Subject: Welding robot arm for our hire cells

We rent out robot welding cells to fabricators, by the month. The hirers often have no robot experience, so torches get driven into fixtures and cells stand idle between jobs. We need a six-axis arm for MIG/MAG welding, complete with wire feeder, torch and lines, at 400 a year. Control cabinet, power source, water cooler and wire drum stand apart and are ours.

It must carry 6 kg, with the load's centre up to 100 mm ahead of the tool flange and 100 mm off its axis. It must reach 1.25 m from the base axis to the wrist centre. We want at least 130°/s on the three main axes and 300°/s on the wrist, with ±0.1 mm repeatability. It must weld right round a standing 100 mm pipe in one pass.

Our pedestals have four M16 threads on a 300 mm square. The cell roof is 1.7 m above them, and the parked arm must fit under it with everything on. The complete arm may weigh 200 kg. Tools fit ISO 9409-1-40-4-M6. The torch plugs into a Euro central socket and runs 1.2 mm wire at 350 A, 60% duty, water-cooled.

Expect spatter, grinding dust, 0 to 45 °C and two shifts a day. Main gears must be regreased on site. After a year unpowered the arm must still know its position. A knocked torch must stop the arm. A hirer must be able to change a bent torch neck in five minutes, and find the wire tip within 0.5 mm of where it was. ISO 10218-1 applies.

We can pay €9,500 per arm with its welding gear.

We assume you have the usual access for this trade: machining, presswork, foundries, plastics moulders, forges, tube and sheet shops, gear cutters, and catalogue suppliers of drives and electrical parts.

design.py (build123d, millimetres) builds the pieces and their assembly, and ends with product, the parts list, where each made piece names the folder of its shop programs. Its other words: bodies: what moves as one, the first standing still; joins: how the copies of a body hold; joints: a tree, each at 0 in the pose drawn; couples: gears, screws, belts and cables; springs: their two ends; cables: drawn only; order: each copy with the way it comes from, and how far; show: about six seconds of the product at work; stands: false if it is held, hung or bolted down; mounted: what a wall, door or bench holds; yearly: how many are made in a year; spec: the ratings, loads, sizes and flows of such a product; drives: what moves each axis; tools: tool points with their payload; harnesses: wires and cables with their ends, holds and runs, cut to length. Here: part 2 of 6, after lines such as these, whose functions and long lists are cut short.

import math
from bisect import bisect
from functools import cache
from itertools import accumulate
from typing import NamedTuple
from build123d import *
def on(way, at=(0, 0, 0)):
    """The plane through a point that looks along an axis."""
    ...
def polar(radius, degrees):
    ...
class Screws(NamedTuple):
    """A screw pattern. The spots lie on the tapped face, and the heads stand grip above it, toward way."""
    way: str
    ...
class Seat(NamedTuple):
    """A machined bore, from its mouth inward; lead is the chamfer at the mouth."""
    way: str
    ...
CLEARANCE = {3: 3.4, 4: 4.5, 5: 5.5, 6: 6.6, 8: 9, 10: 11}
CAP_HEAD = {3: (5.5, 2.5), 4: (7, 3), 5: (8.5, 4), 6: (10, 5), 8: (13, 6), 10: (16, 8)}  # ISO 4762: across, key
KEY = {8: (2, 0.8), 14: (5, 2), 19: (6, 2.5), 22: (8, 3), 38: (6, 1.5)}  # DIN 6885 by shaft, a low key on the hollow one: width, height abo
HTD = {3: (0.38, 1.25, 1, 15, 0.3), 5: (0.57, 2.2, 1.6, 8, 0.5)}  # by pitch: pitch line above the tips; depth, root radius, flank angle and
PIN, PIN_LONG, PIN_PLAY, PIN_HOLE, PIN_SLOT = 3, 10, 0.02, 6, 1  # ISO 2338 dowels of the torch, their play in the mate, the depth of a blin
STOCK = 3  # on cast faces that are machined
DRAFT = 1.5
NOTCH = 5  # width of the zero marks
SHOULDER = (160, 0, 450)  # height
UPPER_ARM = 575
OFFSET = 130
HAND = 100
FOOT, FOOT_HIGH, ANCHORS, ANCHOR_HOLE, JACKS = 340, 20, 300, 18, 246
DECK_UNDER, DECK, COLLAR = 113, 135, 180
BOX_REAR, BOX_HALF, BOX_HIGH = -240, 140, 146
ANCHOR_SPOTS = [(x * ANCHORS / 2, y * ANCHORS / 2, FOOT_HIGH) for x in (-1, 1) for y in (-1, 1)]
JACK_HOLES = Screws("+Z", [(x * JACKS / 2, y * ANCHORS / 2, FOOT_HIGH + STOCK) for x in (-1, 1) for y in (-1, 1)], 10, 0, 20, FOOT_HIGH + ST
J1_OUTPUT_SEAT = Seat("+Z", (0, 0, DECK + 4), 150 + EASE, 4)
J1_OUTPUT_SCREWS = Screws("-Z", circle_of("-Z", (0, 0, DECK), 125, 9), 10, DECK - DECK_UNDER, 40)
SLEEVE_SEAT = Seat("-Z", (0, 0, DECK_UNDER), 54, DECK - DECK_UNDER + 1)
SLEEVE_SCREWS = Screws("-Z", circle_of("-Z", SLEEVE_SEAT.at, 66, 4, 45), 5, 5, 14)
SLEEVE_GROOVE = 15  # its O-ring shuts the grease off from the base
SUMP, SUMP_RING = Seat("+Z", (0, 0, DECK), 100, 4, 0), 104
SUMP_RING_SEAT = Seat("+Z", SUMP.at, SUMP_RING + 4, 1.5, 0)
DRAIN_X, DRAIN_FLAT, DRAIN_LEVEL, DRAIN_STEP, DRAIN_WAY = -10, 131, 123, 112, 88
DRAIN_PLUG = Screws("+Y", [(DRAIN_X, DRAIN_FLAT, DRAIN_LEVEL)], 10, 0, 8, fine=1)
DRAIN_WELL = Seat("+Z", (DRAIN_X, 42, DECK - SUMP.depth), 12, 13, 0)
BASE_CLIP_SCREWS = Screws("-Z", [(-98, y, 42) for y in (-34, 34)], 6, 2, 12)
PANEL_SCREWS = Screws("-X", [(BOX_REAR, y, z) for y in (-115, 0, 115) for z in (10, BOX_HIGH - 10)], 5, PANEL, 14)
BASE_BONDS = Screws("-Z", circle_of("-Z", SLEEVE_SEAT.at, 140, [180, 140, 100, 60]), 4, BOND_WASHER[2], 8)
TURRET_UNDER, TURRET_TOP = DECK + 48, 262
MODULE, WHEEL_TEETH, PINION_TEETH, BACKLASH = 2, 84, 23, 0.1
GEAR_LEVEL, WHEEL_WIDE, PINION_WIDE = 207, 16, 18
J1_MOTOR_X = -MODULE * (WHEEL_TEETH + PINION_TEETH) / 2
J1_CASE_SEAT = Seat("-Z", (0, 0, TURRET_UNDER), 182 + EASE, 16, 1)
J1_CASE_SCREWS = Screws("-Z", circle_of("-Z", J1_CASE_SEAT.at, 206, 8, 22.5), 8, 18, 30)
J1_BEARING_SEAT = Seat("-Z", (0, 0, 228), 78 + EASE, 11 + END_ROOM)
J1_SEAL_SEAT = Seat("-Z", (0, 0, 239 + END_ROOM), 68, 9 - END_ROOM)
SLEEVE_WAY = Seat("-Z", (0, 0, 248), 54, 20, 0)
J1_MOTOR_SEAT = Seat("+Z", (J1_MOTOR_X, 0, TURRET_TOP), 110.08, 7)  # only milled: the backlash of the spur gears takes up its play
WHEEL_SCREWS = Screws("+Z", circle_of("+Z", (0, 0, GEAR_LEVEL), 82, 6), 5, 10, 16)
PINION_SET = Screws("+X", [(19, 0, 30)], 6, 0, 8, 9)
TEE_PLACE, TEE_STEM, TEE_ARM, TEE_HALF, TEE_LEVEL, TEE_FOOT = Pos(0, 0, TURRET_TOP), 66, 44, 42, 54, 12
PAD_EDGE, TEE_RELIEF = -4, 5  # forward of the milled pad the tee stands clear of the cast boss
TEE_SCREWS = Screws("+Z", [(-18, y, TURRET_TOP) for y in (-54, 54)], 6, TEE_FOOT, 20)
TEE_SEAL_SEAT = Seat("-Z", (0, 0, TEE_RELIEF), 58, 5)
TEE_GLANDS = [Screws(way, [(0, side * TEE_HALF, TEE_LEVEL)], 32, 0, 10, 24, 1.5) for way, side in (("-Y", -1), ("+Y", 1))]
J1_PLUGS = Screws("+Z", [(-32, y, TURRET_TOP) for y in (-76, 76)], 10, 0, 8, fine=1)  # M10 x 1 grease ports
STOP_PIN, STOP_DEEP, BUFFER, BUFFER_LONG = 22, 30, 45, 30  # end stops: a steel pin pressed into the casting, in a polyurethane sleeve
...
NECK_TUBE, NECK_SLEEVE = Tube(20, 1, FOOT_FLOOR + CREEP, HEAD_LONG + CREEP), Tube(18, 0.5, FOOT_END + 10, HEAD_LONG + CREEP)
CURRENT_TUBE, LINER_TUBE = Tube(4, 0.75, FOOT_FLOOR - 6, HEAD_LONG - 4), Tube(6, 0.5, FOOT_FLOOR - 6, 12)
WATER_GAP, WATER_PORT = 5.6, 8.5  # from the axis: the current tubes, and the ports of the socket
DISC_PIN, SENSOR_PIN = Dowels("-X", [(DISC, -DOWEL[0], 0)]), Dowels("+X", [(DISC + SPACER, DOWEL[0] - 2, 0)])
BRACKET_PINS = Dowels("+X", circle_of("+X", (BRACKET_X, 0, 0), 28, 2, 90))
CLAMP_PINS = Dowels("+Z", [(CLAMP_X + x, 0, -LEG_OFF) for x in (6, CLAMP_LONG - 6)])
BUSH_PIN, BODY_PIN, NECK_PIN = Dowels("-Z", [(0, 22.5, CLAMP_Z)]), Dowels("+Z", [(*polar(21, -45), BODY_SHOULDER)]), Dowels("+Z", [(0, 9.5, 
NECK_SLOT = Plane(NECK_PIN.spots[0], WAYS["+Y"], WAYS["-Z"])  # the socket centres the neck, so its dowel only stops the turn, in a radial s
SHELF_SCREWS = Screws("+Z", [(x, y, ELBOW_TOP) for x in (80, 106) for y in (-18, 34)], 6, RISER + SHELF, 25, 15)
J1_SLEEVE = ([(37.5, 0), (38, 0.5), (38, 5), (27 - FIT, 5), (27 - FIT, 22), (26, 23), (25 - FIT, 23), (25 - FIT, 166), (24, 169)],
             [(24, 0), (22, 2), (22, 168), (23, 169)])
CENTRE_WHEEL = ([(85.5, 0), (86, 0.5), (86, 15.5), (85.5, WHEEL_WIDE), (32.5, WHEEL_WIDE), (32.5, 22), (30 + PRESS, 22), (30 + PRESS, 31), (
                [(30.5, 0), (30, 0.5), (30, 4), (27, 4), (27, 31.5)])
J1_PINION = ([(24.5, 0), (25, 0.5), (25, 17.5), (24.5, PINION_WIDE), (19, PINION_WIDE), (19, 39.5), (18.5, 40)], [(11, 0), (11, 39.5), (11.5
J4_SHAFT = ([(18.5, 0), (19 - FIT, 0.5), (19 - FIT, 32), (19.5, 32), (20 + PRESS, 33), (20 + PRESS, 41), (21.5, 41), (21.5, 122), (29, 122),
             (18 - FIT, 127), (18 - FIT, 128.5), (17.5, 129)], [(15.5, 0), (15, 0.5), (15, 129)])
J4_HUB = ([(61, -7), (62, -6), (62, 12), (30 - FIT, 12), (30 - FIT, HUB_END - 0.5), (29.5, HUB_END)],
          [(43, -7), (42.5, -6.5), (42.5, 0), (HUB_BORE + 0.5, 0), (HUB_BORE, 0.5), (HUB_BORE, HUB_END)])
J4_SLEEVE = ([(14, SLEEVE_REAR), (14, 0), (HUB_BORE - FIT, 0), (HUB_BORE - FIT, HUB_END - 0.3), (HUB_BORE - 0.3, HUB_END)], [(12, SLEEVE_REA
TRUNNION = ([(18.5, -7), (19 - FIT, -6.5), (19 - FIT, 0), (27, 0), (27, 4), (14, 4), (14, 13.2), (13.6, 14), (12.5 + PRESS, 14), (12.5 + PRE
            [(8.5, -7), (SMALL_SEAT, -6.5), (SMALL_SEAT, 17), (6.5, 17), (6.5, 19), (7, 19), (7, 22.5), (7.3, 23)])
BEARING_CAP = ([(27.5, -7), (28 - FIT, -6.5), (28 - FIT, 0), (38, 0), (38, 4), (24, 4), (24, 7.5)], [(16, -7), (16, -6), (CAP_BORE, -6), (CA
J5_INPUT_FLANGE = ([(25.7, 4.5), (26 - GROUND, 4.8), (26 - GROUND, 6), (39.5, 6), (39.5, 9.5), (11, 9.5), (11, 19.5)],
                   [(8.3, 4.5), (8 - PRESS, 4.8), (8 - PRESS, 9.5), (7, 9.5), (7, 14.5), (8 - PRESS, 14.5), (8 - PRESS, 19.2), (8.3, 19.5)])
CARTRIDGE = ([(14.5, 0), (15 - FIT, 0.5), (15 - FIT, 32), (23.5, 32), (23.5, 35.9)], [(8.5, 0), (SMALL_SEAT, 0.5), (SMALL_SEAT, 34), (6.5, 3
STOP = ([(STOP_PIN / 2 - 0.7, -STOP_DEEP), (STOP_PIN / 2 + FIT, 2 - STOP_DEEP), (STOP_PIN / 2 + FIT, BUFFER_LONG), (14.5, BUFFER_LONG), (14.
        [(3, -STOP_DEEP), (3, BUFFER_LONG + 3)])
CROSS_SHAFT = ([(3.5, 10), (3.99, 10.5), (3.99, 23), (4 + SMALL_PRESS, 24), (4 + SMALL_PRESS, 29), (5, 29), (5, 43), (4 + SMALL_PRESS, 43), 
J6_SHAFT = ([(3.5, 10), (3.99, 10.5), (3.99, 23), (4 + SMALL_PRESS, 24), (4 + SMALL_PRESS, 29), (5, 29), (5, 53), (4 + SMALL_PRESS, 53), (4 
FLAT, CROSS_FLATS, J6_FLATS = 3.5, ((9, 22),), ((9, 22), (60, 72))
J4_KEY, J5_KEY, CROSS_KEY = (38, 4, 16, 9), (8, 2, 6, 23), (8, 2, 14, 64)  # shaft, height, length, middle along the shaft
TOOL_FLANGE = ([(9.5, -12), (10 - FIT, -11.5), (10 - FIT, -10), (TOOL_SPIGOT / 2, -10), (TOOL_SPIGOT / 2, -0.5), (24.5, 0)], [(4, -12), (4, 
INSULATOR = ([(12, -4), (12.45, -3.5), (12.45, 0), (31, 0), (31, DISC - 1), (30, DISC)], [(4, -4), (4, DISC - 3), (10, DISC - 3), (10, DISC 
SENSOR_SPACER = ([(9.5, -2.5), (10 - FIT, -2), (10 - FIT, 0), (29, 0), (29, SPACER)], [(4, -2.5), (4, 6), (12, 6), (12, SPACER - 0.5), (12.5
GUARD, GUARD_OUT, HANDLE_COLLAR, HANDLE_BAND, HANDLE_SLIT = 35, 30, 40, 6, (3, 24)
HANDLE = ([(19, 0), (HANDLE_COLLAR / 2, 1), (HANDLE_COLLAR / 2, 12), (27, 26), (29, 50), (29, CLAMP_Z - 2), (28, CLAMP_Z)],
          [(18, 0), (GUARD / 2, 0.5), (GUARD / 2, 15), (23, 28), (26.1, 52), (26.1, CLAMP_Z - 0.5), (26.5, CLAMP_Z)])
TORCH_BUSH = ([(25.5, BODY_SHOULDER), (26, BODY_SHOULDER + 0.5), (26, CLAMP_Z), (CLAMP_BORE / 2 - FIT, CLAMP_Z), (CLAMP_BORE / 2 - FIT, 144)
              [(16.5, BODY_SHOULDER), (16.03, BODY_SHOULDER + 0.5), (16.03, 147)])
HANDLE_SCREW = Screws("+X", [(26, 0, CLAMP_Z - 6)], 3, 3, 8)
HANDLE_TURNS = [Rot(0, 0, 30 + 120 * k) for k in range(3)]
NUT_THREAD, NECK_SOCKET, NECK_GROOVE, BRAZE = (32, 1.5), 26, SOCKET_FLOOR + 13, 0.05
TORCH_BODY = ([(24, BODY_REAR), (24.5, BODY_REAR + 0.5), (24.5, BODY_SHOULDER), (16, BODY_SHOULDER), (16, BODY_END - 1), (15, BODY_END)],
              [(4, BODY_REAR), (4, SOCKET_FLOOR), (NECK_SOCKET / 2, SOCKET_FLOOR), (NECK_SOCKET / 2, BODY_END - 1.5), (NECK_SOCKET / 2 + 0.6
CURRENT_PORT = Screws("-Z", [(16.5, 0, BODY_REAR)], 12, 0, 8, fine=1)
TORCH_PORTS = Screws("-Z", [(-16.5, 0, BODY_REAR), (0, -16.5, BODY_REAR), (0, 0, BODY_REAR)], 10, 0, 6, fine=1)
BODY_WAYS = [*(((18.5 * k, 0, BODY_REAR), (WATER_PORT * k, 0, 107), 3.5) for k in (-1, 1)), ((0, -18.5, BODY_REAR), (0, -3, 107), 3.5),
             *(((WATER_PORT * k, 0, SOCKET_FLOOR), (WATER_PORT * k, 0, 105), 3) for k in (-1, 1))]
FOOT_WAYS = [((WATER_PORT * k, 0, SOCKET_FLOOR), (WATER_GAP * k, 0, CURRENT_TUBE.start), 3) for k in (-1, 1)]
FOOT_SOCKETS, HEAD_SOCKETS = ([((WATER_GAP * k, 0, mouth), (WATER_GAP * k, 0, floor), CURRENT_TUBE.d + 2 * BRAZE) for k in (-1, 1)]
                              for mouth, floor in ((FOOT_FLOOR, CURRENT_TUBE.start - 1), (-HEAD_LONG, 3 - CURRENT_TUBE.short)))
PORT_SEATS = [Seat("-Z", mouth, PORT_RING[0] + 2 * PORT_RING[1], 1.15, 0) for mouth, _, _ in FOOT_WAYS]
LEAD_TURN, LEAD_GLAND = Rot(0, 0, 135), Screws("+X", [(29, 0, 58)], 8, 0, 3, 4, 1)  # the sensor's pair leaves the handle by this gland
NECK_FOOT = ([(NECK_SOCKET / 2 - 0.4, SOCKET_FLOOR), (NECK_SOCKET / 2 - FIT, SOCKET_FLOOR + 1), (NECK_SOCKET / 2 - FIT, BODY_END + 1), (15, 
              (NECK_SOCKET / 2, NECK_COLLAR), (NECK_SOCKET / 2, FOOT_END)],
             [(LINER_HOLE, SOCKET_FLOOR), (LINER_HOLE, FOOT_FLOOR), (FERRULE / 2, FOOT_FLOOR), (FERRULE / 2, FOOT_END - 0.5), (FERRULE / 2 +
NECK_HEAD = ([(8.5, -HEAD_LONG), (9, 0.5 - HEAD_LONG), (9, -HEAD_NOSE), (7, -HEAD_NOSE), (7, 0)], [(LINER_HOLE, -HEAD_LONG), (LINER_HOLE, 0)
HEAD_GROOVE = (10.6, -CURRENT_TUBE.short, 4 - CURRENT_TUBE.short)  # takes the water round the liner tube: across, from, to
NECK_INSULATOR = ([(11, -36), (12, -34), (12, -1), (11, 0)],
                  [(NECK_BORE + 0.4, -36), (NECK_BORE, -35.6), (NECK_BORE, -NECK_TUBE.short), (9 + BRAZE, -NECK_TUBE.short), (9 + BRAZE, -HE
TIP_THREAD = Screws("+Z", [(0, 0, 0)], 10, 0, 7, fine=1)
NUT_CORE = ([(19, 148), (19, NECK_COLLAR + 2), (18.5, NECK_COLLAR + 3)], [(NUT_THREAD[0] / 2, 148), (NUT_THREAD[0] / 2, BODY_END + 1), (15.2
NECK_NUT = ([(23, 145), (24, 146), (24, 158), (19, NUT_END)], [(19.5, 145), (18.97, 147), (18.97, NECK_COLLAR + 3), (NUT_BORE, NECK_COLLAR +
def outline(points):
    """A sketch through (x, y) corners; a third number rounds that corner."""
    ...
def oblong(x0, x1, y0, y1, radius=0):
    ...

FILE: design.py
def hull(a, ra, b, rb):
    """The sketch round two circles."""
    a, b = Vector(a), Vector(b)
    along = (b - a).normalized()
    left, right = (along.rotate(Axis.Z, s * math.degrees(math.acos((ra - rb) / (b - a).length))) for s in (1, -1))
    return Face(Wire([Edge.make_three_point_arc(a + left * ra, a - along * ra, a + right * ra), Edge.make_line(a + right * ra, b + right * rb),
                      Edge.make_three_point_arc(b + right * rb, b + along * rb, b + left * rb), Edge.make_line(b + left * rb, a + left * ra)]))


def both_sides(half):
    """An outline that is symmetric about the x axis, from its lower half."""
    return half + [(p[0], -p[1], *p[2:]) for p in half[::-1]]


def prism(sketch, z0, z1, plane=Plane.XY, mode=Mode.ADD):
    extrude(plane.offset(z0) * sketch, z1 - z0, dir=plane.z_dir, mode=mode)


def drafted(sketch, plane, *heights, edge=0, draft=DRAFT):
    """A block that tapers from the plane to each height; edge rounds its far rims."""
    with BuildPart(mode=Mode.PRIVATE) as block:
        for high in heights:
            face = plane * sketch.face()
            extrude(face if high > 0 else -face, abs(high), taper=draft)
        for high in heights if edge else ():
            fillet([e for e in block.edges() if abs(plane.to_local_coords(e @ 0.5).Z - high) < 0.1], edge)
    return block.part


def turned(profile, plane=Plane.XY, mode=Mode.ADD):
    """Revolves (radius, height) corners about the plane's normal."""
    revolve(plane.location * Plane.XZ.location * outline(profile), Axis(plane.origin, plane.z_dir), mode=mode)


def rods(places, profile, mode=Mode.ADD):
    """A solid of revolution at each place; the profile is closed along its axis."""
    with BuildPart(mode=Mode.PRIVATE) as rod:
        turned([(0, profile[0][1]), *(p for p in profile if p[0]), (0, profile[-1][1])])
    add([place * rod.part for place in places], mode=mode)


def holes(places, d, z0, z1):
    rods(places, [(d / 2, z0), (d / 2, z1)], Mode.SUBTRACT)


def blend(part, radius):
    """Rounds the seam along which the last feature meets the rest."""
    fillet(part.edges(Select.NEW), radius)


def bored(*seats):
    for s in seats:
        mouth = [(s.d / 2, -s.lead), (s.d / 2 + s.lead, 0)] if s.lead else []
        rods([s.mouth], [(s.d / 2, -s.depth), *mouth, (s.d / 2 + s.lead, 0.5)], Mode.SUBTRACT)


def faced(way, at, d, high=2 * STOCK):
    """Machines the stock off a cast face, within a circle."""
    holes([on(way, at).location], d, 0, high)


def tapped(*patterns, within=Location()):
    for s in patterns:
        core = (s.size - s.pitch) / 2
        point = [] if s.through else [(0, -s.drilled - 0.36 * core), (core, -s.drilled), (core, -s.thread)]
        rods(s.places(within.inverse(), 0), [*point, (s.size / 2, -s.thread), (s.size / 2, 0.5)], Mode.SUBTRACT)


def cleared(s, within=Location(), sunk=0):
    """Clearance holes for a screw pattern, with counterbores of that height."""
    r, head = CLEARANCE[s.size] / 2, CAP_HEAD[s.size][0] / 2 + 0.5
    rods(s.places(within.inverse()), [(r, -s.grip), (r, 0), *([(head, 0), (head, sunk)] if sunk else [])], Mode.SUBTRACT)


def dowelled(places, play=0.0, through=0):
    """Reamed holes for the torch's dowels: blind, or through a wall of that thickness."""
    r = (PIN + play) / 2
    rods(places, [(r, -through), (r, 0)] if through else [(0, -PIN_HOLE - 0.6 * r), (r, -PIN_HOLE), (r, 0)], Mode.SUBTRACT)


def slotted(plane, depth):
    """A milled slot for one of the torch's dowels, along the plane's x."""
    with BuildSketch(mode=Mode.PRIVATE) as slot:
        SlotCenterToCenter(PIN_SLOT, PIN + PIN_PLAY)
    prism(slot.sketch, -depth, 0, plane, Mode.SUBTRACT)


def notched(*marks, within=Location()):
    for m in marks:
        prism(hull((0, 0), NOTCH / 2, (m.reach, 0), NOTCH / 2), -m.depth, 1, Plane(within.inverse() * m.plane.location), Mode.SUBTRACT)


def drilling(mouth, end, d):
    """The place, depth and size of a slanted hole."""
    return Plane(mouth, z_dir=Vector(mouth) - end).location, math.dist(mouth, end), d


def water_ways(ways):
    for place, depth, d in (drilling(*way) for way in ways):
        rods([place], [(0, -depth - 0.3 * d), (d / 2, -depth), (d / 2, 1)], Mode.SUBTRACT)


def hexagon(across, z0, z1, mode=Mode.ADD):
    prism(outline([polar(across / math.sqrt(3), 60 * k) for k in range(6)]), z0, z1, mode=mode)


def gear_outline(module, teeth, backlash):
    """Involute teeth of 20 degrees, one of them on +x."""
    pitch = module * teeth / 2
    base, root, tip = pitch * math.cos(math.radians(20)), pitch - 1.25 * module, pitch + module
    involute = lambda r: math.degrees(math.tan(math.acos(base / r)) - math.acos(base / r))
    radii = [max(base, root) + (tip - max(base, root)) * f for f in (0, 0.45, 1)]
    flank = [(r, math.degrees((math.pi * module / 2 - backlash) / 2 / pitch) + involute(pitch) - involute(r)) for r in radii]
    edges, foot = [], flank[0][1]
    for middle in (360 * k / teeth for k in range(teeth)):
        for side in (-1, 1):
            edges.append(Edge.make_three_point_arc(*(polar(r, middle + side * a) for r, a in flank)))
            if root < base:
                edges.append(Edge.make_line(polar(root, middle + side * foot), polar(base, middle + side * foot)))
        edges.append(Edge.make_line(polar(tip, middle - flank[2][1]), polar(tip, middle + flank[2][1])))
        edges.append(Edge.make_line(polar(root, middle + foot), polar(root, middle + 360 / teeth - foot)))
    return Face(Wire(edges))


def section(x, y0, y1, z0, z1, above, below, slope):
    """The outline across x, widest at z = 0. Fullness above and below: 2 is an ellipse, 6 nearly square. Both halves lean in by the draft."""
    y, half, edges = (y0 + y1) / 2, (y1 - y0) / 2, []
    for high, power in ((z1, above), (z0, below)):
        lean = slope * abs(high)
        turns = [k * math.pi / 400 for k in range(401)]
        rise = [math.sin(t) ** (2 / power) if 0 < k < 400 else 0 for k, t in enumerate(turns)]
        fine = [Vector(x, y + (half - lean * r) * math.copysign(abs(math.cos(t)) ** (2 / power), math.cos(t)), high * r) for t, r in zip(turns, rise)]
        run = [0, *accumulate((b - a).length for a, b in zip(fine, fine[1:]))]
        spots = [(bisect(run, s := run[-1] * k / 16) - 1, s) for k in range(1, 16)]
        points = [fine[0], *(fine[i] + (fine[i + 1] - fine[i]) * ((s - run[i]) / (run[i + 1] - run[i])) for i, s in spots), fine[-1]]
        ways = [Vector(0, -lean, way * high).normalized() * (run[-1] / 16) for way in (1, -1)]
        edges.append(Edge.make_spline(points, ways, parameters=list(range(17)), scale=False))
    return Wire(edges)


def even(rows, count):
    """Rows at even steps, on curves that pass through the given ones and never overshoot them."""
    steps = [math.hypot(b[0] - a[0], max(abs(v - u) for u, v in zip(a[1:5], b[1:5]))) for a, b in zip(rows, rows[1:])]
    rates = [[(v - u) / h for u, v in zip(a, b)] for a, b, h in zip(rows, rows[1:], steps)]
    slopes = [rates[0], *([2 * p * q / (p + q) if p * q > 0 else 0 for p, q in zip(a, b)] for a, b in zip(rates, rates[1:])), rates[-1]]
    for i in range(count):
        s, k = i * sum(steps) / (count - 1), 0
        while k < len(steps) - 1 and s > steps[k]:
            s, k = s - steps[k], k + 1
        t, h = s / steps[k], steps[k]
        yield [(1 + 2 * t) * (1 - t) ** 2 * a + t * (1 - t) ** 2 * h * p + t * t * (3 - 2 * t) * b + t * t * (t - 1) * h * q
               for a, b, p, q in zip(rows[k], rows[k + 1], slopes[k], slopes[k + 1])]


def lofted(rows, at, edge=0, count=14):
    """A smooth solid along the plane's x through rows (x, y0, y1, z0, z1, fullness); edge rounds its first end."""
    rows = [(*r[:5], *(r[5] if isinstance(r[5], tuple) else (r[5], r[5]))) for r in rows]
    if edge:
        x, y0, y1, z0, z1, *full = rows[0]
        arc = [(edge - along, edge - across) for along, across in (polar(edge, a) for a in (0, 18, 36, 54, 72, 90))]
        rows = [(x + dx, y0 + d, y1 - d, z0 + d, z1 - d, *full) for dx, d in [(0, 0.88 * edge), *arc[1:]]] + rows[1:]
    return Solid.make_loft([at * section(*r, math.tan(math.radians(2))) for r in even(rows, count)])


# ======== Castings: each is its outside less its core, and is then machined
SIDEWAYS = on("-Y")  # sketches in x and z; the links part on this plane


@cache
def base_outside():
    with BuildPart() as base:
        floor, half = Plane.XY.offset(-STOCK), FOOT / 2
        turned([(0, -STOCK), (166, -STOCK), (165, 24, 6), (148, 44, 30), (132, 135, 60), (130, COLLAR, 3), (0, COLLAR)])
        add(drafted(oblong(-152, 152, -152, 152, 10), floor, 14 + STOCK, edge=3))
        lug = drafted(outline([(half, half, 12), (112, half, 8), (112, 132, 8), (132, 112, 8), (half, 112, 8)]), floor, FOOT_HIGH + 2 * STOCK)
        with PolarLocations(0, 4):
            add(lug)
        box = both_sides([(BOX_REAR - 7, -BOX_HALF), (-198, -BOX_HALF, 20), (-176, -102, 20), (-60, -102)])
        add(drafted(outline(box), floor, BOX_HIGH + STOCK, edge=5))
        add(drafted(oblong(BOX_REAR + 5, -124, -STOP_LUG / 2, STOP_LUG / 2, 4), Plane.XY.offset(BOX_HIGH - 4), COLLAR - BOX_HIGH, edge=2))  # stop lug
        blend(base, 4)
        turned([(0, DECK + 4 + STOCK), (84, DECK + 4 + STOCK), (86, DECK - 2, 3), (118, DECK - 2, 6), (121, COLLAR + 1), (0, COLLAR + 1)], mode=Mode.SUBTRACT)
    return base.part


@cache
def base_core():
    with BuildPart() as core:
        floor = Plane.XY.offset(-STOCK)
        turned([(0, -STOCK), (156, -STOCK), (155, 20, 6), (140, 40, 30), (125, DECK_UNDER + 6, 6), (84, DECK_UNDER + 6, 3), (80, DECK_UNDER - STOCK), (0, DECK_UNDER - STOCK)])
        room = both_sides([(BOX_REAR + 16, 8 - BOX_HALF, 8), (-203, 8 - BOX_HALF, 12), (-181, -94, 28), (-60, -94, 8)])
        add(drafted(outline(room), floor, DECK_UNDER - 5 + STOCK, edge=3))
        behind_plate = both_sides([(BOX_REAR + 17, 9 - BOX_HALF, 8), (-204, 9 - BOX_HALF, 12), (-182, -93, 28), (-142, -93, 8)])
        add(drafted(outline(behind_plate), floor, BOX_HIGH - 14 + STOCK, edge=3))
        rods(BASE_CLIP_SCREWS.places(rise=0), [(17, -80), (11, STOCK)], Mode.SUBTRACT)
        prism(oblong(DRAIN_X - 11, DRAIN_X + 11, DECK_UNDER + 1, DECK, 5), -140, -70, SIDEWAYS, Mode.SUBTRACT)  # rib for the drain
        prism(oblong(-123, 123, 19, BOX_HIGH - 19, 8), BOX_REAR - 10, BOX_REAR + 26, on("+X"))
        prism(oblong(BOX_REAR - 12, BOX_REAR - STOCK, -BOX_HALF - 2, BOX_HALF + 2), -STOCK, BOX_HIGH + 2)
    return core.part


def make_base():
    with BuildPart() as base:
        add(base_outside())
        add(base_core(), mode=Mode.SUBTRACT)
        faced("-Z", (0, 0, 0), 600)
        faced("-X", (BOX_REAR, 0, 60), 400)
        faced("+Z", J1_OUTPUT_SEAT.at, 180)
        faced("-Z", SLEEVE_SEAT.at, 166)
        feet = [Pos(p) for p in ANCHOR_SPOTS]
        holes(feet, 2 * ANCHOR_HOLE, 0, 2 * STOCK)
        holes(feet, ANCHOR_HOLE, -FOOT_HIGH, 0)
        holes(BASE_CLIP_SCREWS.places(rise=0), 26, 0, 6)
        prism(oblong(-45, 45, DRAIN_FLAT, DRAIN_FLAT + 20), DRAIN_STEP, COLLAR, mode=Mode.SUBTRACT)
        bored(J1_OUTPUT_SEAT, SLEEVE_SEAT, SUMP_RING_SEAT, SUMP, DRAIN_WELL)
        cleared(J1_OUTPUT_SCREWS)
        tapped(JACK_HOLES, SLEEVE_SCREWS, BASE_CLIP_SCREWS, PANEL_SCREWS, BASE_BONDS, DRAIN_PLUG)
        drilled_through(DRAIN_PLUG, DRAIN_WAY)
        notched(J1_MARKS[0])
    return base.part


UPWARD = Plane((0, 0, 0), x_dir=(0, 0, 1), z_dir=(0, 1, 0))  # lofts along z, across x, parted on y
J2_AXIS = on("+Y", SHOULDER)


@cache
def turret_outside():
    with BuildPart() as turret:
        under, top = TURRET_UNDER - STOCK, TURRET_TOP + STOCK
        turned([(0, under), (130, under), (130, 204, 8), (106, 216, 12), (102, 242, 14), (42, 254, 4), (40, top), (0, top)])
        rods([Pos(J1_MOTOR_X, 0, 0)], [(0, 186), (40, 192, 6), (46, 222, 12), (84, 236, 5), (85, top)])
        with BuildPart():  # rib for the grease ports and the cable tee
            add(drafted(oblong(-60, -5, 222, top + 12), SIDEWAYS, 92, -92, edge=6))
            split(bisect_by=Plane.XY.offset(top), keep=Keep.BOTTOM)
        reach = J1_STOP.at[0] + 24
        add(drafted(outline([(100, TURRET_UNDER + 2), (reach, TURRET_UNDER + 2, 6), (reach, 220, 12), (100, 236)]), SIDEWAYS, 24, -24))  # arm of the J1 stop
        rods([J1_STOP.mouth], [(20, -6), (20, STOCK)])
        add(lofted(NECK_ROWS, UPWARD))
        seat, pad = J2_CASE_SEAT.at[1] - STOCK, J2_MOTOR_SEAT.at[1] + STOCK
        turned([(0, seat), (CHEEK - 3, seat), (CHEEK, 0), (CHEEK - 1, CHEEK_FACE, 6), (98, CHEEK_FACE + 1, 4), (90, pad), (0, pad)], J2_AXIS)
        x, y, z = HORN
        add(drafted(oblong(x - 36, x + 36, z - 37, z + 37, 22), SIDEWAYS, -y - STOCK, 12))
        blend(turret, 4)
        rods([J2_STOP.mouth], [(27, STOP_FACE), (22, STOCK)])
        blend(turret, 6)
        rim = CHEEK_FACE + CHEEK_RIM
        turned([(CHEEK - 9, 26), (CHEEK - 1.5, 26), (CHEEK - 2, rim, 2.5), (CHEEK - 8, rim, 2.5)], J2_AXIS)  # bead round the cheek
    return turret.part


@cache
def turret_cores():
    """The J1 gear room; the J2 grease room, which takes 0.75 litre and drains by its lower port; the dry hollow of neck and cheek."""
    with BuildPart() as gears:
        under, top = TURRET_UNDER - 8, TURRET_TOP + 8
        turned([(0, under), (88, under), (88, 197), (94, 199, 2), (94, 231, 6), (52, 234, 3), (48, 225), (23, 225), (23, top), (0, top)])
        rods([Pos(J1_MOTOR_X, 0, 0)], [(30, 201, 4), (31, top)])
    with BuildPart() as grease:
        seat, pad = J2_CASE_SEAT.at[1], J2_MOTOR_SEAT.at[1]
        turned([(0, seat - 8), (75, seat - 8), (75, 8, 3), (58, 11, 4), (57, pad - 21), (35, pad - 21), (35, pad + 8), (0, pad + 8)], J2_AXIS)
    with BuildPart() as hollow:
        add(lofted(NECK_ROOM, UPWARD))
        holes([J2_AXIS.location], 200, seat - 10, seat + 23)
        turned([(0, seat + 22), (99, seat + 22, 6), (99, 24, 6), (88, 30, 4), (84, pad - 22, 4), (0, pad - 22)], J2_AXIS)
        turned([(0, seat), (83, seat), (83, 15, 8), (65, 18, 4), (65, pad), (0, pad)], J2_AXIS, Mode.SUBTRACT)  # wall of the grease room
        prism(oblong(-10, 10, -102, 102, 6), 2, pad, J2_AXIS, Mode.SUBTRACT)  # ribs for its ports
        rods([J2_STOP.mouth], [(19, -STOP_DEEP - 8, 4), (22, 0)], Mode.SUBTRACT)
        rods([on("+X", (0, 0, CORE_LEVEL)).location], [(CORE_HOLE / 2, 26), (CORE_HOLE / 2, 222)])
    return gears.part, grease.part, hollow.part


def drilled_through(s, depth):
    holes(s.places(rise=0), s.size - s.pitch, -depth, 0)


def make_turret():
    with BuildPart() as turret:
        add(turret_outside())
        add(turret_cores(), mode=Mode.SUBTRACT)
        faced("-Z", J1_CASE_SEAT.at, 400)
        faced("-Z", J1_BEARING_SEAT.at, 104)
        prism(oblong(-200, PAD_EDGE, -95, 95), TURRET_TOP, TURRET_TOP + 6, mode=Mode.SUBTRACT)
        faced("-Y", J2_CASE_SEAT.at, 2 * CHEEK + 4)
        faced("+Y", J2_MOTOR_SEAT.at, 184)
        faced("+Y", HORN, 100)
        faced("-Z", J1_STOP.at, 50)
        faced("-Y", J2_STOP.at, 50)
        bored(J1_CASE_SEAT, J1_BEARING_SEAT, J1_SEAL_SEAT, SLEEVE_WAY, J1_MOTOR_SEAT, J2_CASE_SEAT, J2_MOTOR_SEAT, J1_STOP, J2_STOP)
        notched(J1_MARKS[1], J2_MARKS[0])
        tapped(J1_CASE_SCREWS, J1_MOTOR_SCREWS, TEE_SCREWS, J1_PLUGS, J2_CASE_SCREWS, J2_MOTOR_SCREWS, J2_PLUGS, HORN_SCREWS)
        for pattern, depth in ((J1_PLUGS, J1_GREASE_WAY), (J1_REAR_SCREWS, 48), (J2_PLUGS, GREASE_WAY)):
            drilled_through(pattern, depth)
    return turret.part


@cache
def cable_tee_outside():
    with BuildPart() as tee:
        r, top = TEE_STEM / 2, TEE_LEVEL + TEE_ARM / 2
        turned([(0, -2), (r, -2), (r, top + 6, 16), (0, top + 8)])
        rods([on("+Y", (0, 0, TEE_LEVEL)).location], [(TEE_ARM / 2, -TEE_HALF - 2), (TEE_ARM / 2, TEE_HALF + 2)])
        blend(tee, 3)
        add(drafted(oblong(-64, 64, -4, TEE_FOOT + 2, 3), on("+X"), 8, -28))
        split(bisect_by=Plane.XY.offset(-2))
    return tee.part


@cache
def cable_tee_core():
    with BuildPart() as core:
        r, top = TEE_STEM / 2 - 6, TEE_LEVEL + TEE_ARM / 2
        turned([(0, -6), (r, -6), (r, top + 1, 11), (0, top + 3)])
        rods([on("+Y", (0, 0, TEE_LEVEL)).location], [(13, -TEE_HALF - 6), (13, TEE_HALF + 6)])
    return core.part


def make_cable_tee():
    with BuildPart() as tee:
        add(cable_tee_outside())
        add(cable_tee_core(), mode=Mode.SUBTRACT)
        faced("-Z", (0, 0, 0), 160)
        prism(oblong(PAD_EDGE - 2, TEE_STEM, -70, 70), 0, TEE_RELIEF, mode=Mode.SUBTRACT)
        faced("-Z", TEE_SEAL_SEAT.at, TEE_STEM + 2)
        holes([s.places()[0] for s in TEE_GLANDS], TEE_ARM + 4, 0, 4)
        bored(TEE_SEAL_SEAT)
        cleared(TEE_SCREWS, TEE_PLACE, sunk=4)
        tapped(*TEE_GLANDS)
    return tee.part


ARM_SPLIT = UPWARD.offset(ARM_PARTING)
J3_AXIS = on("+Y", (0, 0, UPPER_ARM))


@cache
def upper_arm_outside():
    with BuildPart() as arm:
        add(lofted(BEAM_ROWS, ARM_SPLIT, count=18))
        for axis, hub, back, seat, flange in ((on("+Y"), J2_HUB, -122, J2_CASE_SEAT, 98), (J3_AXIS, J3_HUB, -104, J3_CASE_SEAT, 76)):
            rim, floor = seat.at[1] - 2, ARM_FACE + 1 + STOCK
            turned([(0, back), (hub - 2, back, 10), (hub, ARM_PARTING), (hub - 1.5, rim, 2), (flange + 1, rim, 2), (flange, floor, 3), (0, floor)], axis)
            blend(arm, 8)
            rods([axis.location], [(23, OUTPUT_FACE - 3, 3), (26, floor)], Mode.SUBTRACT)  # grease pocket
        add(drafted(oblong(GATE_PAD - 2, 10 - J2_HUB, -18, 18), ARM_SPLIT, 20, -4))
        rods(ARM_BLANKS.places(rise=0), [(12, -6), (8, 2)])
    return arm.part


@cache
def upper_arm_core():
    """The hollow of the beam, which opens into a scoop over each hub on the far side."""
    with BuildPart() as core:
        wall = ARM_WALL
        add(lofted([(x, y0 + wall, y1 - wall, z0 + wall, z1 - wall, n) for x, y0, y1, z0, z1, n in BEAM_ROWS[1:5]], ARM_SPLIT))
        for z, hub in ((0, J2_HUB), (UPPER_ARM, J3_HUB)):
            holes([on("+Y", (0, 0, z)).location], 2 * hub - 16, -92, -60)
        for (hub, a, end, b), dish in zip(SCOOPS, (J2_DISH, J3_DISH)):
            add(drafted(hull((0, hub), a, (0, end), b), on("-Y", (0, -170, 0)), -173 - dish.at[1], edge=5, draft=4))
        for s in (ARM_CLIP_SCREWS, ARM_BOND):
            for place in s.places(rise=0):
                rods([place], [(s.size + 7, place.position.Y - ARM_FACE), (s.size + 4, STOCK)], Mode.SUBTRACT)
        rods(ARM_BLANKS.places(rise=0), [(9, -23, 4), (12, 0)], Mode.SUBTRACT)
    return core.part


def make_upper_arm():
    with BuildPart() as arm:
        add(upper_arm_outside())
        add(upper_arm_core(), mode=Mode.SUBTRACT)
        faced("-Z", (0, ARM_PARTING, GATE_PAD), 70)
        faced("+Y", J2_OUTPUT_SEAT.at, 186)
        faced("+Y", J3_OUTPUT_SEAT.at, 144)
        holes([place for s in (ARM_CLIP_SCREWS, ARM_BOND, ARM_BLANKS) for place in s.places(rise=0)], 22, 0, 4)
        bored(J2_OUTPUT_SEAT, J3_OUTPUT_SEAT, *FACE_RING_SEATS, J2_DISH, J3_DISH)
        cleared(J2_OUTPUT_SCREWS)
        cleared(J3_OUTPUT_SCREWS)
        tapped(ARM_PLUGS, ARM_CLIP_SCREWS, ARM_BOND, ARM_BLANKS)
        notched(J2_MARKS[1], J3_MARKS[0])
    return arm.part


J4_AXIS = on("+X", (0, 0, OFFSET))
THROAT, REARWARD = UPWARD.rotated((0, THROAT_LEAN, 0)), UPWARD.rotated((0, -90, 0))


@cache
def elbow_outside():
    with BuildPart() as elbow:
        add(lofted(ELBOW_ROWS, SIDEWAYS))
        prism(oblong(-80, 120, REAR_RELIEF - 8, REAR_RELIEF), ELBOW_REAR - 6, ELBOW_REAR + 0.6, on("+X"), Mode.SUBTRACT)
        add(lofted(LOBE_ROWS, REARWARD))
        seat, pad = J3_CASE_SEAT.at[1] - STOCK, J3_RIM + STOCK
        turned([(0, seat), (J3_BOSS - 1.2, seat), (J3_BOSS, 0), (J3_BOSS - 0.3, J3_STEP, 5), (J3_WAIST, J3_STEP + 1, 4), (J3_COLLAR, pad, 3), (0, pad)], on("+Y"))
        add(lofted(THROAT_ROWS, THROAT))
        add(drafted(oblong(64, 120, 195, ELBOW_TOP + STOCK + 1, 4), SIDEWAYS, 30, -46))  # feeder pad
        add(drafted(hull((-44, 24), LUG + 7, LUG_AT, LUG), SIDEWAYS, -LUG_SPAN[0], -LUG_SPAN[1], edge=3))
        rods(GLAND.places(rise=0), [(26, -30), (23, STOCK)])
        rods([J3_STOP.mouth], [(23, -40), (20, STOCK)])
    return elbow.part


@cache
def elbow_cores():
    """The J4 room; the J3 grease room."""
    with BuildPart() as barrel:
        add(lofted(ELBOW_ROOM, SIDEWAYS, count=8))
        add(lofted(THROAT_ROOM, THROAT, count=6))
        add(lofted(LOBE_ROOM, REARWARD, count=8))
        rods([J3_STOP.mouth], [(17, -STOP_DEEP - 5, 4), (19, 0)], Mode.SUBTRACT)
        rods(GLAND.places(rise=0), [(21, -20, 2), (23, 0)], Mode.SUBTRACT)
        turned([(0, ELBOW_REAR - 8), (21, ELBOW_REAR - 8), (21, 110), (40, 140), (40, J4_X + STOCK), (52, J4_X + STOCK), (52, ELBOW_FRONT + 8), (0, ELBOW_FRONT + 8)], J4_AXIS)
    with BuildPart() as grease:
        seat, floor = J3_CASE_SEAT.at[1], J3_MOTOR_SEAT.at[1]
        turned([(0, seat - 8), (59, seat - 8), (59, seat + 22), (62, seat + 26, 4), (58, floor - 18, 4), (32, floor - 18), (32, floor + 8), (0, floor + 8)], on("+Y"))
    return barrel.part, grease.part

def make_elbow_housing():
    with BuildPart() as elbow:
        add(elbow_outside())
        add(elbow_cores(), mode=Mode.SUBTRACT)
        prism(oblong(-80, 120, REAR_RELIEF - 0.5, 230), ELBOW_REAR - 6, ELBOW_REAR, on("+X"), Mode.SUBTRACT)
        faced("+X", J4_CASE_SEAT.at, 200)
        faced("+Z", (92, 8, ELBOW_TOP), 130)
        faced("-Y", J3_CASE_SEAT.at, J3_FACE, 8)
        faced("+Y", J3_MOTOR_SEAT.at, 2 * J3_COLLAR + 4)
        holes([*GLAND.places(rise=0), J3_STOP.mouth], 52, 0, 6)
        bored(J3_CASE_SEAT, J3_MOTOR_SEAT, LUG_EYE, J4_CASE_SEAT, J4_BEARING_SEAT, J4_SHAFT_WAY, HARNESS_WAY, J3_STOP)
        notched(J3_MARKS[1], J4_MARKS[0])
        tapped(J3_CASE_SCREWS, J3_MOTOR_SCREWS, J3_PLUG, ELBOW_BOND, GLAND, J4_CASE_SCREWS, J4_POSTS, COVER_POSTS, SHELF_SCREWS)
        drilled_through(J3_PLUG, 20)
    return elbow.part


@cache
def elbow_cover_outside():
    return lofted(REAR_COVER_ROWS, SIDEWAYS, 18, 24)


@cache
def elbow_cover_core():
    with BuildPart() as core:
        wall = COVER_WALL
        add(lofted([(x + wall, y0 + wall, y1 - wall, z0 + wall, z1 - wall, n) for x, y0, y1, z0, z1, n in REAR_COVER_ROWS], SIDEWAYS, 18 - wall, 24))
        rods(REAR_COVER_SCREWS.places(rise=0), [(7, -2), (8, 11)], Mode.SUBTRACT)
    return core.part


def make_elbow_cover():
    with BuildPart() as cover:
        add(elbow_cover_outside())
        add(elbow_cover_core(), mode=Mode.SUBTRACT)
        faced("+X", (ELBOW_REAR, 20, 150), 300)
        holes(REAR_COVER_SCREWS.places(rise=0), 16, -4, 0)
        bored(MOTOR_WAY, GROMMET_WAY)
        cleared(REAR_COVER_SCREWS, sunk=8)
    return cover.part


@cache
def forearm_outside():
    with BuildPart() as forearm:
        add(drafted(hull((0, 0), HIGH + 1.2, (TAIL, 0), HIGH + 1.2), SIDEWAYS, SIDE + STOCK, -SIDE - STOCK))
        turned([(0, ROOT - STOCK), (ROOT_FLANGE / 2, ROOT - STOCK), (ROOT_FLANGE / 2, ROOT + 12), (NECK / 2 + 2, ROOT + 14, 3), (NECK / 2, TAIL + 8), (0, TAIL + 8)], on("+X"))
        blend(forearm, 3)
        with BuildPart():  # four gussets from the flange to the neck
            add(drafted(oblong(ROOT, ROOT + 70, -70, 70), SIDEWAYS, GUSSET / 2, -GUSSET / 2))
            add(drafted(oblong(ROOT, ROOT + 70, -GUSSET / 2 - 1.2, GUSSET / 2 + 1.2), SIDEWAYS, 70, -70))
            turned([(0, ROOT + 8), (ROOT_FLANGE / 2 - 1, ROOT + 8), (NECK / 2, ROOT + GUSSET_LONG), (0, ROOT + GUSSET_LONG)], on("+X"), Mode.INTERSECT)
    return forearm.part


@cache
def forearm_cores():
    """The motor bay with the neck; the gap of the fork."""
    with BuildPart() as bay:
        turned([(0, ROOT - 8), (27, ROOT - 8), (27, ROOT + 10), (39, ROOT + 16, 4), (37, TAIL - 40, 10), (28, TAIL - 10), (0, TAIL - 10)], on("+X"))
        add(drafted(outline(both_sides([(TAIL - 22, -39, 24), (-107, -39, 10), (-73, -5, 6)])), SIDEWAYS, 32, -32, edge=4))
        prism(oblong(-326, -116, -29.5, 29.5, 6), -SIDE - 8, 0, SIDEWAYS)
        prism(oblong(-246, -116, -29.5, 29.5, 6), 0, SIDE + 8, SIDEWAYS)
        rods(FORE_CLIP_SCREW.places(rise=0), [(11, -26), (9, STOCK)], Mode.SUBTRACT)
    with BuildPart() as gap:
        prism(outline([(-111, -52), (52, -52), (52, 52), (-111, 52), (-59, 0, 20)]), -GAP, GAP, SIDEWAYS)
    return bay.part, gap.part


def make_forearm():
    with BuildPart() as forearm:
        add(forearm_outside())
        add(forearm_cores(), mode=Mode.SUBTRACT)
        for z0, z1 in ((SIDE, SIDE + 6), (-SIDE - 6, -SIDE)):
            prism(oblong(TAIL - 50, 50, -50, 50), z0, z1, SIDEWAYS, Mode.SUBTRACT)
        faced("-X", ROOT_SEAT.at, 140)
        with BuildSketch(on("+X", (ROOT + ROOT_SCREWS.grip, 0, 0))):
            with PolarLocations(0, 4):
                SlotArc(Edge.make_circle(SEAT_PATH, start_angle=22.5, end_angle=67.5), SEAT_CUTTER)
        extrude(amount=6, mode=Mode.SUBTRACT)
        holes(FORE_CLIP_SCREW.places(rise=0), 22, 0, 4)
        bored(ROOT_SEAT, J5_SEAT, CAP_SEAT)
        cleared(ROOT_SCREWS)
        tapped(J5_CASE_SCREWS, J5_FLANGE_SCREWS, CAP_SCREWS, J5_PLATE_SCREWS, J6_PLATE_SCREWS, LEFT_COVER_SCREWS, RIGHT_COVER_SCREWS, FORE_CLIP_SCREW, FORE_BOND)
        notched(J5_MARKS[0])
    return forearm.part


def cover_hump(inset, edge):
    """The side cover's skin, or with an inset its hollow: flat on top, sloping down to the neck."""
    with BuildPart(mode=Mode.PRIVATE) as hump:
        top = COVER_TOP - SIDE
        add(drafted(hull((0, 0), HIGH + 0.3 - inset, (TAIL, 0), HIGH + 0.3 - inset), Plane.XY.offset(-12), top + 12 - inset))
        split(bisect_by=Plane(Pos(SLOPE_FROM, 0, top) * Rot(0, -SLOPE, 0)).offset(-inset), keep=Keep.BOTTOM)
        fillet([e for e in hump.edges() if e.bounding_box().min.Z > -11 and not (e.geom_type == GeomType.LINE and abs((e % 0).Y) > 0.9)], edge)
        split(bisect_by=Plane.XY.offset(-2))
    return hump.part


@cache
def side_cover_core():
    with BuildPart() as core:
        add(cover_hump(COVER_WALL, 5))
        rods([Pos(p) for p in COVER_SPOTS], [(5.5, -13), (7.5, 30)], Mode.SUBTRACT)
    return core.part


LEFT_SIDE, RIGHT_SIDE = CAP_SEAT.mouth, J5_SEAT.mouth


def make_side_cover():
    with BuildPart() as cover:
        add(cover_hump(0, 9))
        add(side_cover_core(), mode=Mode.SUBTRACT)
        split(bisect_by=Plane.XY)
        cleared(LEFT_COVER_SCREWS, LEFT_SIDE, sunk=12)
    return cover.part


@cache
def wrist_outside():
    with BuildPart() as wrist:
        side = BARREL_SIDE + 2
        turned([(0, -side), (BARREL - 6, -side), (BARREL - 1, 6 - side, 6), (BARREL, 0), (BARREL - 1, side - 6, 6), (BARREL - 6, side), (0, side)], on("+Y"))
        turned([(0, 10), (26, 10), (29, 36, 20), (NOSE, 54, 20), (NOSE, NOSE_FACE + 2), (0, NOSE_FACE + 2)], on("+X"))
        blend(wrist, 3)
    return wrist.part


def make_wrist_body():
    with BuildPart() as wrist:
        add(wrist_outside())
        faced("+X", J6_SEAT.at, 80)
        faced("+Y", GEAR_ROOM.at, 2 * HAND)
        faced("-Y", J5_OUTPUT_SEAT.at, 2 * HAND)
        bored(J5_OUTPUT_SEAT, GEAR_ROOM, J6_SEAT, CARTRIDGE_SEAT)
        cleared(J5_OUTPUT_SCREWS)
        faced("-X", WRIST_PLUG.spots[0], 16)
        tapped(TRUNNION_SCREWS, J6_CASE_SCREWS, WRIST_PLUG)
        drilled_through(WRIST_PLUG, 22)
        notched(J5_MARKS[1], J6_MARKS[0])
    return wrist.part


# ======== Turned, hobbed and milled pieces
def lathe_blank(piece):
    outside, inside = piece
    turned(outside + (inside[::-1] or [(0, outside[-1][1]), (0, outside[0][1])]))


def keyway(shaft, z0, z1):
    wide, high = KEY[shaft]
    prism(oblong(0, shaft / 2 + high + 0.3, -wide / 2, wide / 2), z0, z1, mode=Mode.SUBTRACT)


def flats(spans):
    for z0, z1 in spans:
        prism(oblong(FLAT, FLAT + 3, -8, 8), z0, z1, mode=Mode.SUBTRACT)


def make_key(shaft, high, long, middle):
    """A parallel key with round ends, as it lies in the +x side of its shaft."""
    wide, proud = KEY[shaft]
    with BuildPart(mode=Mode.PRIVATE) as key:
        with BuildSketch(on("+X", (shaft / 2 + proud, 0, middle))):
            SlotOverall(long, wide, rotation=90)
        extrude(amount=-high)
    return key.part


SLEEVE_PLACE, WHEEL_PLACE = Pos(0, 0, DECK_UNDER - 5), Pos(0, 0, GEAR_LEVEL)
J4_SHAFT_PLACE = on("+X", (23, 0, OFFSET)).location
AHEAD, ACROSS = on("+X").location, on("+Y").location


def make_j1_sleeve():
    with BuildPart() as sleeve:
        lathe_blank(J1_SLEEVE)
        turned(seal_groove(SLEEVE_SEAT.d, SLEEVE_GROOVE), mode=Mode.SUBTRACT)
        cleared(SLEEVE_SCREWS, SLEEVE_PLACE)
    return sleeve.part


def make_centre_wheel():
    with BuildPart() as wheel:
        lathe_blank(CENTRE_WHEEL)
        cleared(WHEEL_SCREWS, WHEEL_PLACE, sunk=7)
        prism(gear_outline(MODULE, WHEEL_TEETH, BACKLASH), -1, 40, mode=Mode.INTERSECT)
    return wheel.part


def make_j1_pinion():
    with BuildPart() as pinion:
        lathe_blank(J1_PINION)
        keyway(SERVO_130.shaft, 0, 40)
        tapped(PINION_SET)
        prism(gear_outline(MODULE, PINION_TEETH, BACKLASH), -1, 41, mode=Mode.INTERSECT)
    return pinion.part


def make_j4_shaft():
    with BuildPart() as shaft:
        lathe_blank(J4_SHAFT)
        add(make_key(*J4_KEY), mode=Mode.SUBTRACT)
        cleared(J4_SHAFT_SCREWS, J4_SHAFT_PLACE)
    return shaft.part


def make_j4_hub():
    with BuildPart() as hub:
        lathe_blank(J4_HUB)
        cleared(J4_OUTPUT_SCREWS, HUB_PLACE, sunk=6)
        tapped(ROOT_SCREWS, within=HUB_PLACE)
        notched(J4_MARKS[1], within=HUB_PLACE)
    return hub.part


def make_j4_sleeve():
    with BuildPart() as sleeve:
        lathe_blank(J4_SLEEVE)
    return sleeve.part


def pulley_screw(p):
    return Screws("+X", [(p.rim, 0, p.width + p.hub / 2)], p.screw, 0, 8, p.rim - p.bore / 2 + 1)


def groove_side(p, inset=0.0):
    """One side of the HTD groove on +x, or a path inset from it: root, foot of the flank, head of the flank, middle and end of the tip's radius."""
    _, deep, root, flare, tip = HTD[p.pitch]
    along, across, centre = Vector(polar(1, flare)), Vector(polar(1, flare + 90)), Vector(p.tip - deep + root, 0)
    beside = centre + across * (root + tip)
    crest = beside + along * (math.sqrt((p.tip - tip) ** 2 - beside.dot(across) ** 2) - beside.dot(along))
    return [centre - Vector(root - inset, 0), centre + across * (root - inset),
            *(crest + way.normalized() * (tip + inset) for way in (-across, crest.normalized() - across, crest))]


def pulley(p):
    root, foot, head, middle, end = groove_side(p)
    with BuildSketch() as groove:
        with BuildLine():
            RadiusArc(root, foot, HTD[p.pitch][2])
            Line(foot, head)
            ThreePointArc(head, middle, end)
            Polyline(end, end * 1.1, (1.1 * p.tip, 0))
            mirror(about=Plane.XZ)
        make_face()
    with BuildPart() as wheel:
        top = p.width + p.hub
        mouth = [(p.bore / 2, p.width + 0.4), (p.bore / 2 + 0.4, p.width), (p.hollow, p.width), (p.hollow, 0)] if p.hollow else [(p.bore / 2, 0.4), (p.bore / 2 + 0.4, 0)]
        turned([(p.tip, 0), (p.tip, p.width), (p.rim, p.width), (p.rim, top), (p.bore / 2, top), *mouth])
        with BuildSketch():
            with PolarLocations(0, p.teeth):
                add(groove.sketch)
        extrude(amount=p.width - 0.2, mode=Mode.SUBTRACT)
        keyway(p.bore, 0, top)
        tapped(pulley_screw(p))
    return wheel.part


def make_j4_motor_pulley():
    return pulley(J4_SMALL)


def make_j4_pulley():
    return pulley(J4_LARGE)


def make_wrist_pulley():
    return pulley(WRIST_SMALL)


def make_j5_pulley():
    return pulley(WRIST_LARGE)


def make_trunnion():
    with BuildPart() as trunnion:
        lathe_blank(TRUNNION)
        cleared(TRUNNION_SCREWS, GEAR_ROOM.mouth)
    return trunnion.part


def make_bearing_cap():
    with BuildPart() as cap:
        lathe_blank(BEARING_CAP)
        cleared(CAP_SCREWS, LEFT_SIDE)
    return cap.part


def make_j5_input_flange():
    with BuildPart() as flange:
        lathe_blank(J5_INPUT_FLANGE)
        cleared(J5_FLANGE_SCREWS, RIGHT_SIDE)
        cleared(J5_CASE_SCREWS, RIGHT_SIDE, sunk=4)
    return flange.part


def make_stop_pin():
    with BuildPart() as pin:
        lathe_blank(STOP)
    return pin.part


def make_bevel_cartridge():
    with BuildPart() as cartridge:
        lathe_blank(CARTRIDGE)
    return cartridge.part


def make_cross_shaft():
    with BuildPart() as shaft:
        lathe_blank(CROSS_SHAFT)
        flats(CROSS_FLATS)
        add(make_key(*CROSS_KEY), mode=Mode.SUBTRACT)
    return shaft.part


def make_j6_shaft():
    with BuildPart() as shaft:
        lathe_blank(J6_SHAFT)
        flats(J6_FLATS)
    return shaft.part


def make_tool_flange():
    with BuildPart() as flange:
        lathe_blank(TOOL_FLANGE)
        cleared(FLANGE_SCREWS, AHEAD, sunk=5)
        tapped(DISC_SCREWS, within=AHEAD)
        holes([Pos(DOWEL[0], 0)], DOWEL[1], -10, 0)
        notched(J6_MARKS[1], within=AHEAD)
    return flange.part


def make_insulating_disc():
    with BuildPart() as disc:
        lathe_blank(INSULATOR)
        cleared(DISC_SCREWS, AHEAD)
        holes([Pos(DOWEL[0], 0)], DOWEL[1] + PIN_PLAY, 0, DISC)
        dowelled(DISC_PIN.places(AHEAD.inverse(), mate=True), PIN_PLAY, DISC)
    return disc.part


SPACER_PLACE = AHEAD * Pos(0, 0, DISC)


def make_sensor_spacer():
    _, shank, collar, _ = SCREW_BUSH
    with BuildPart() as spacer:
        into = SPACER_PLACE.inverse()
        lathe_blank(SENSOR_SPACER)
        seats = DISC_SCREWS.places(into, DISC + BUSH_SEAT)
        holes(seats, shank + 0.2, -BUSH_SEAT, 0)
        holes(seats, collar + 0.5, 0, SPACER)
        tapped(SENSOR_SCREWS, within=SPACER_PLACE)
        dowelled(DISC_PIN.places(into) + SENSOR_PIN.places(into))
    return spacer.part


def make_torch_bracket():
    with BuildPart() as bracket:
        prism(outline([(0, 0), (LEG, 0), (LEG, BRACKET), (BRACKET, BRACKET), (BRACKET, BRACKET_LONG), (0, BRACKET_LONG)]), -BRACKET_WIDE / 2, BRACKET_WIDE / 2, SIDEWAYS)
        cleared(BRACKET_SCREWS, BRACKET_PLACE)
        cleared(CLAMP_SCREWS, BRACKET_PLACE)
        for hole, slot in BRACKET_FITS:
            dowelled([hole], PIN_PLAY, BRACKET)
            slotted(slot, BRACKET)
    return bracket.part


BRACKET_PLACE = Pos(BRACKET_X, 0, -LEG_OFF)
# In each leg one dowel locates, and the other only stops the turn: its slot points at the first
BRACKET_FITS = [(hole, Plane(other.position, hole.position - other.position, other.z_axis.direction))
                for pins in (BRACKET_PINS, CLAMP_PINS) for hole, other in [pins.places(BRACKET_PLACE.inverse(), mate=True)]]
CLAMP_PLACE, TORCH_PLACE = (on("+X", (x, 0, -TORCH_OFF)).location for x in (CLAMP_X, HANDLE_X))


def clamp_outline():
    with BuildSketch(mode=Mode.PRIVATE) as sketch:
        Circle(26)
        add(oblong(-BRACKET_WIDE / 2, BRACKET_WIDE / 2, 0, TORCH_OFF - LEG_OFF, 2))
        add(oblong(-16, 16, -CLAMP_EARS, 0, 3))
        fillet([v for v in sketch.vertices() if abs(math.hypot(v.X, v.Y) - 26) < 0.01], 7.5)
    return sketch.sketch


def make_torch_clamp():
    with BuildPart() as clamp:
        prism(clamp_outline(), 0, CLAMP_LONG)
        bored(Seat("-Z", (0, 0, 0), CLAMP_BORE, CLAMP_LONG))
        prism(oblong(-CLAMP_SLIT / 2, CLAMP_SLIT / 2, -40, 0), 0, CLAMP_LONG, mode=Mode.SUBTRACT)
        tapped(CLAMP_SCREWS, PINCH_SCREWS, within=CLAMP_PLACE)
        cleared(PINCH_SCREWS, CLAMP_PLACE, sunk=8)
        dowelled(CLAMP_PINS.places(CLAMP_PLACE.inverse()) + BUSH_PIN.places(Pos(0, 0, -CLAMP_Z)))
    return clamp.part


def make_torch_handle():
    with BuildPart() as handle:
        wide, long = HANDLE_SLIT
        lathe_blank(HANDLE)
        with BuildSketch():
            Rectangle(wide, 2 * HANDLE_COLLAR)
            Rectangle(2 * HANDLE_COLLAR, wide)
        extrude(amount=long, mode=Mode.SUBTRACT)
        tapped(LEAD_GLAND, within=LEAD_TURN.inverse())
        holes([HANDLE_SCREW.places(turn)[0] for turn in HANDLE_TURNS], CLEARANCE[HANDLE_SCREW.size], -4, 0)
    return handle.part


def make_torch_bush():
    with BuildPart() as bush:
        lathe_blank(TORCH_BUSH)
        dowelled(BUSH_PIN.places(mate=True) + BODY_PIN.places(mate=True), PIN_PLAY)
        for turn in HANDLE_TURNS:
            tapped(HANDLE_SCREW, within=turn.inverse())
    return bush.part


def make_torch_body():
    with BuildPart() as body:
        lathe_blank(TORCH_BODY)
        tapped(CURRENT_PORT, TORCH_PORTS)
        water_ways(BODY_WAYS)
        dowelled(BODY_PIN.places() + NECK_PIN.places())
    return body.part


def make_neck_nut():
    with BuildPart() as nut:
        lathe_blank(NECK_NUT)
    return nut.part


def make_nut_core():
    with BuildPart() as core:
        lathe_blank(NUT_CORE)
    return core.part


def make_neck_foot():
    with BuildPart() as foot:
        lathe_blank(NECK_FOOT)
        turned(seal_groove(NECK_SOCKET, NECK_GROOVE), mode=Mode.SUBTRACT)
        bored(*PORT_SEATS)
        water_ways(FOOT_WAYS + FOOT_SOCKETS)
        slotted(NECK_SLOT, PIN_HOLE)
    return foot.part


def make_neck_head():
    with BuildPart() as head:
        lathe_blank(NECK_HEAD)
        holes([Pos()], *HEAD_GROOVE)
        water_ways(HEAD_SOCKETS)
        tapped(TIP_THREAD)
    return head.part


def make_neck_potting():
    """It fills the foot's socket and the root of the outer tube, and stands out as a collar."""
    with BuildPart() as potting:
        rods([Pos()], [(FERRULE / 2, FOOT_FLOOR), (FERRULE / 2, NECK_STRAIGHT - 1)])
        holes([Pos()], NECK_TUBE.d, NECK_SLEEVE.start, NECK_STRAIGHT)
        r = NECK_TUBE.d / 2
        turned([(r - NECK_TUBE.wall, NECK_TUBE.start), (r, NECK_TUBE.start), (r, NECK_STRAIGHT), (r - NECK_TUBE.wall, NECK_STRAIGHT)], mode=Mode.SUBTRACT)
        holes([Pos()], LINER_TUBE.d, FOOT_FLOOR, NECK_STRAIGHT)
        holes([Pos(side * WATER_GAP, 0) for side in (-1, 1)], CURRENT_TUBE.d, FOOT_FLOOR, NECK_STRAIGHT)
    return potting.part


def make_neck_insulator():
    with BuildPart() as insulator:
        lathe_blank(NECK_INSULATOR)
    return insulator.part


NECK_TIP = Pos(0, NECK_RADIUS, NECK_STRAIGHT) * Rot(-NECK_BEND, 0, 0) * Pos(0, -NECK_RADIUS, NECK_END)


def neck_layer(tube):
    with BuildPart() as layer:
        with BuildLine():
            straight = Line((0, 0, tube.start), (0, 0, NECK_STRAIGHT))
            bend = TangentArc(straight @ 1, (NECK_TIP * Pos(0, 0, -NECK_END)).position, tangent=(0, 0, 1))
            Line(bend @ 1, (NECK_TIP * Pos(0, 0, -tube.short)).position)
        with BuildSketch(Plane.XY.offset(tube.start)):
            Circle(tube.d / 2)
            if tube.wall:
                Circle(tube.d / 2 - tube.wall, mode=Mode.SUBTRACT)
        sweep()
    return layer.part

def make_swan_neck():
    return neck_layer(NECK_TUBE)


def make_neck_sleeve():
    return neck_layer(NECK_SLEEVE)


def make_current_tube():
    return neck_layer(CURRENT_TUBE)


def make_liner_tube():
    return neck_layer(LINER_TUBE)
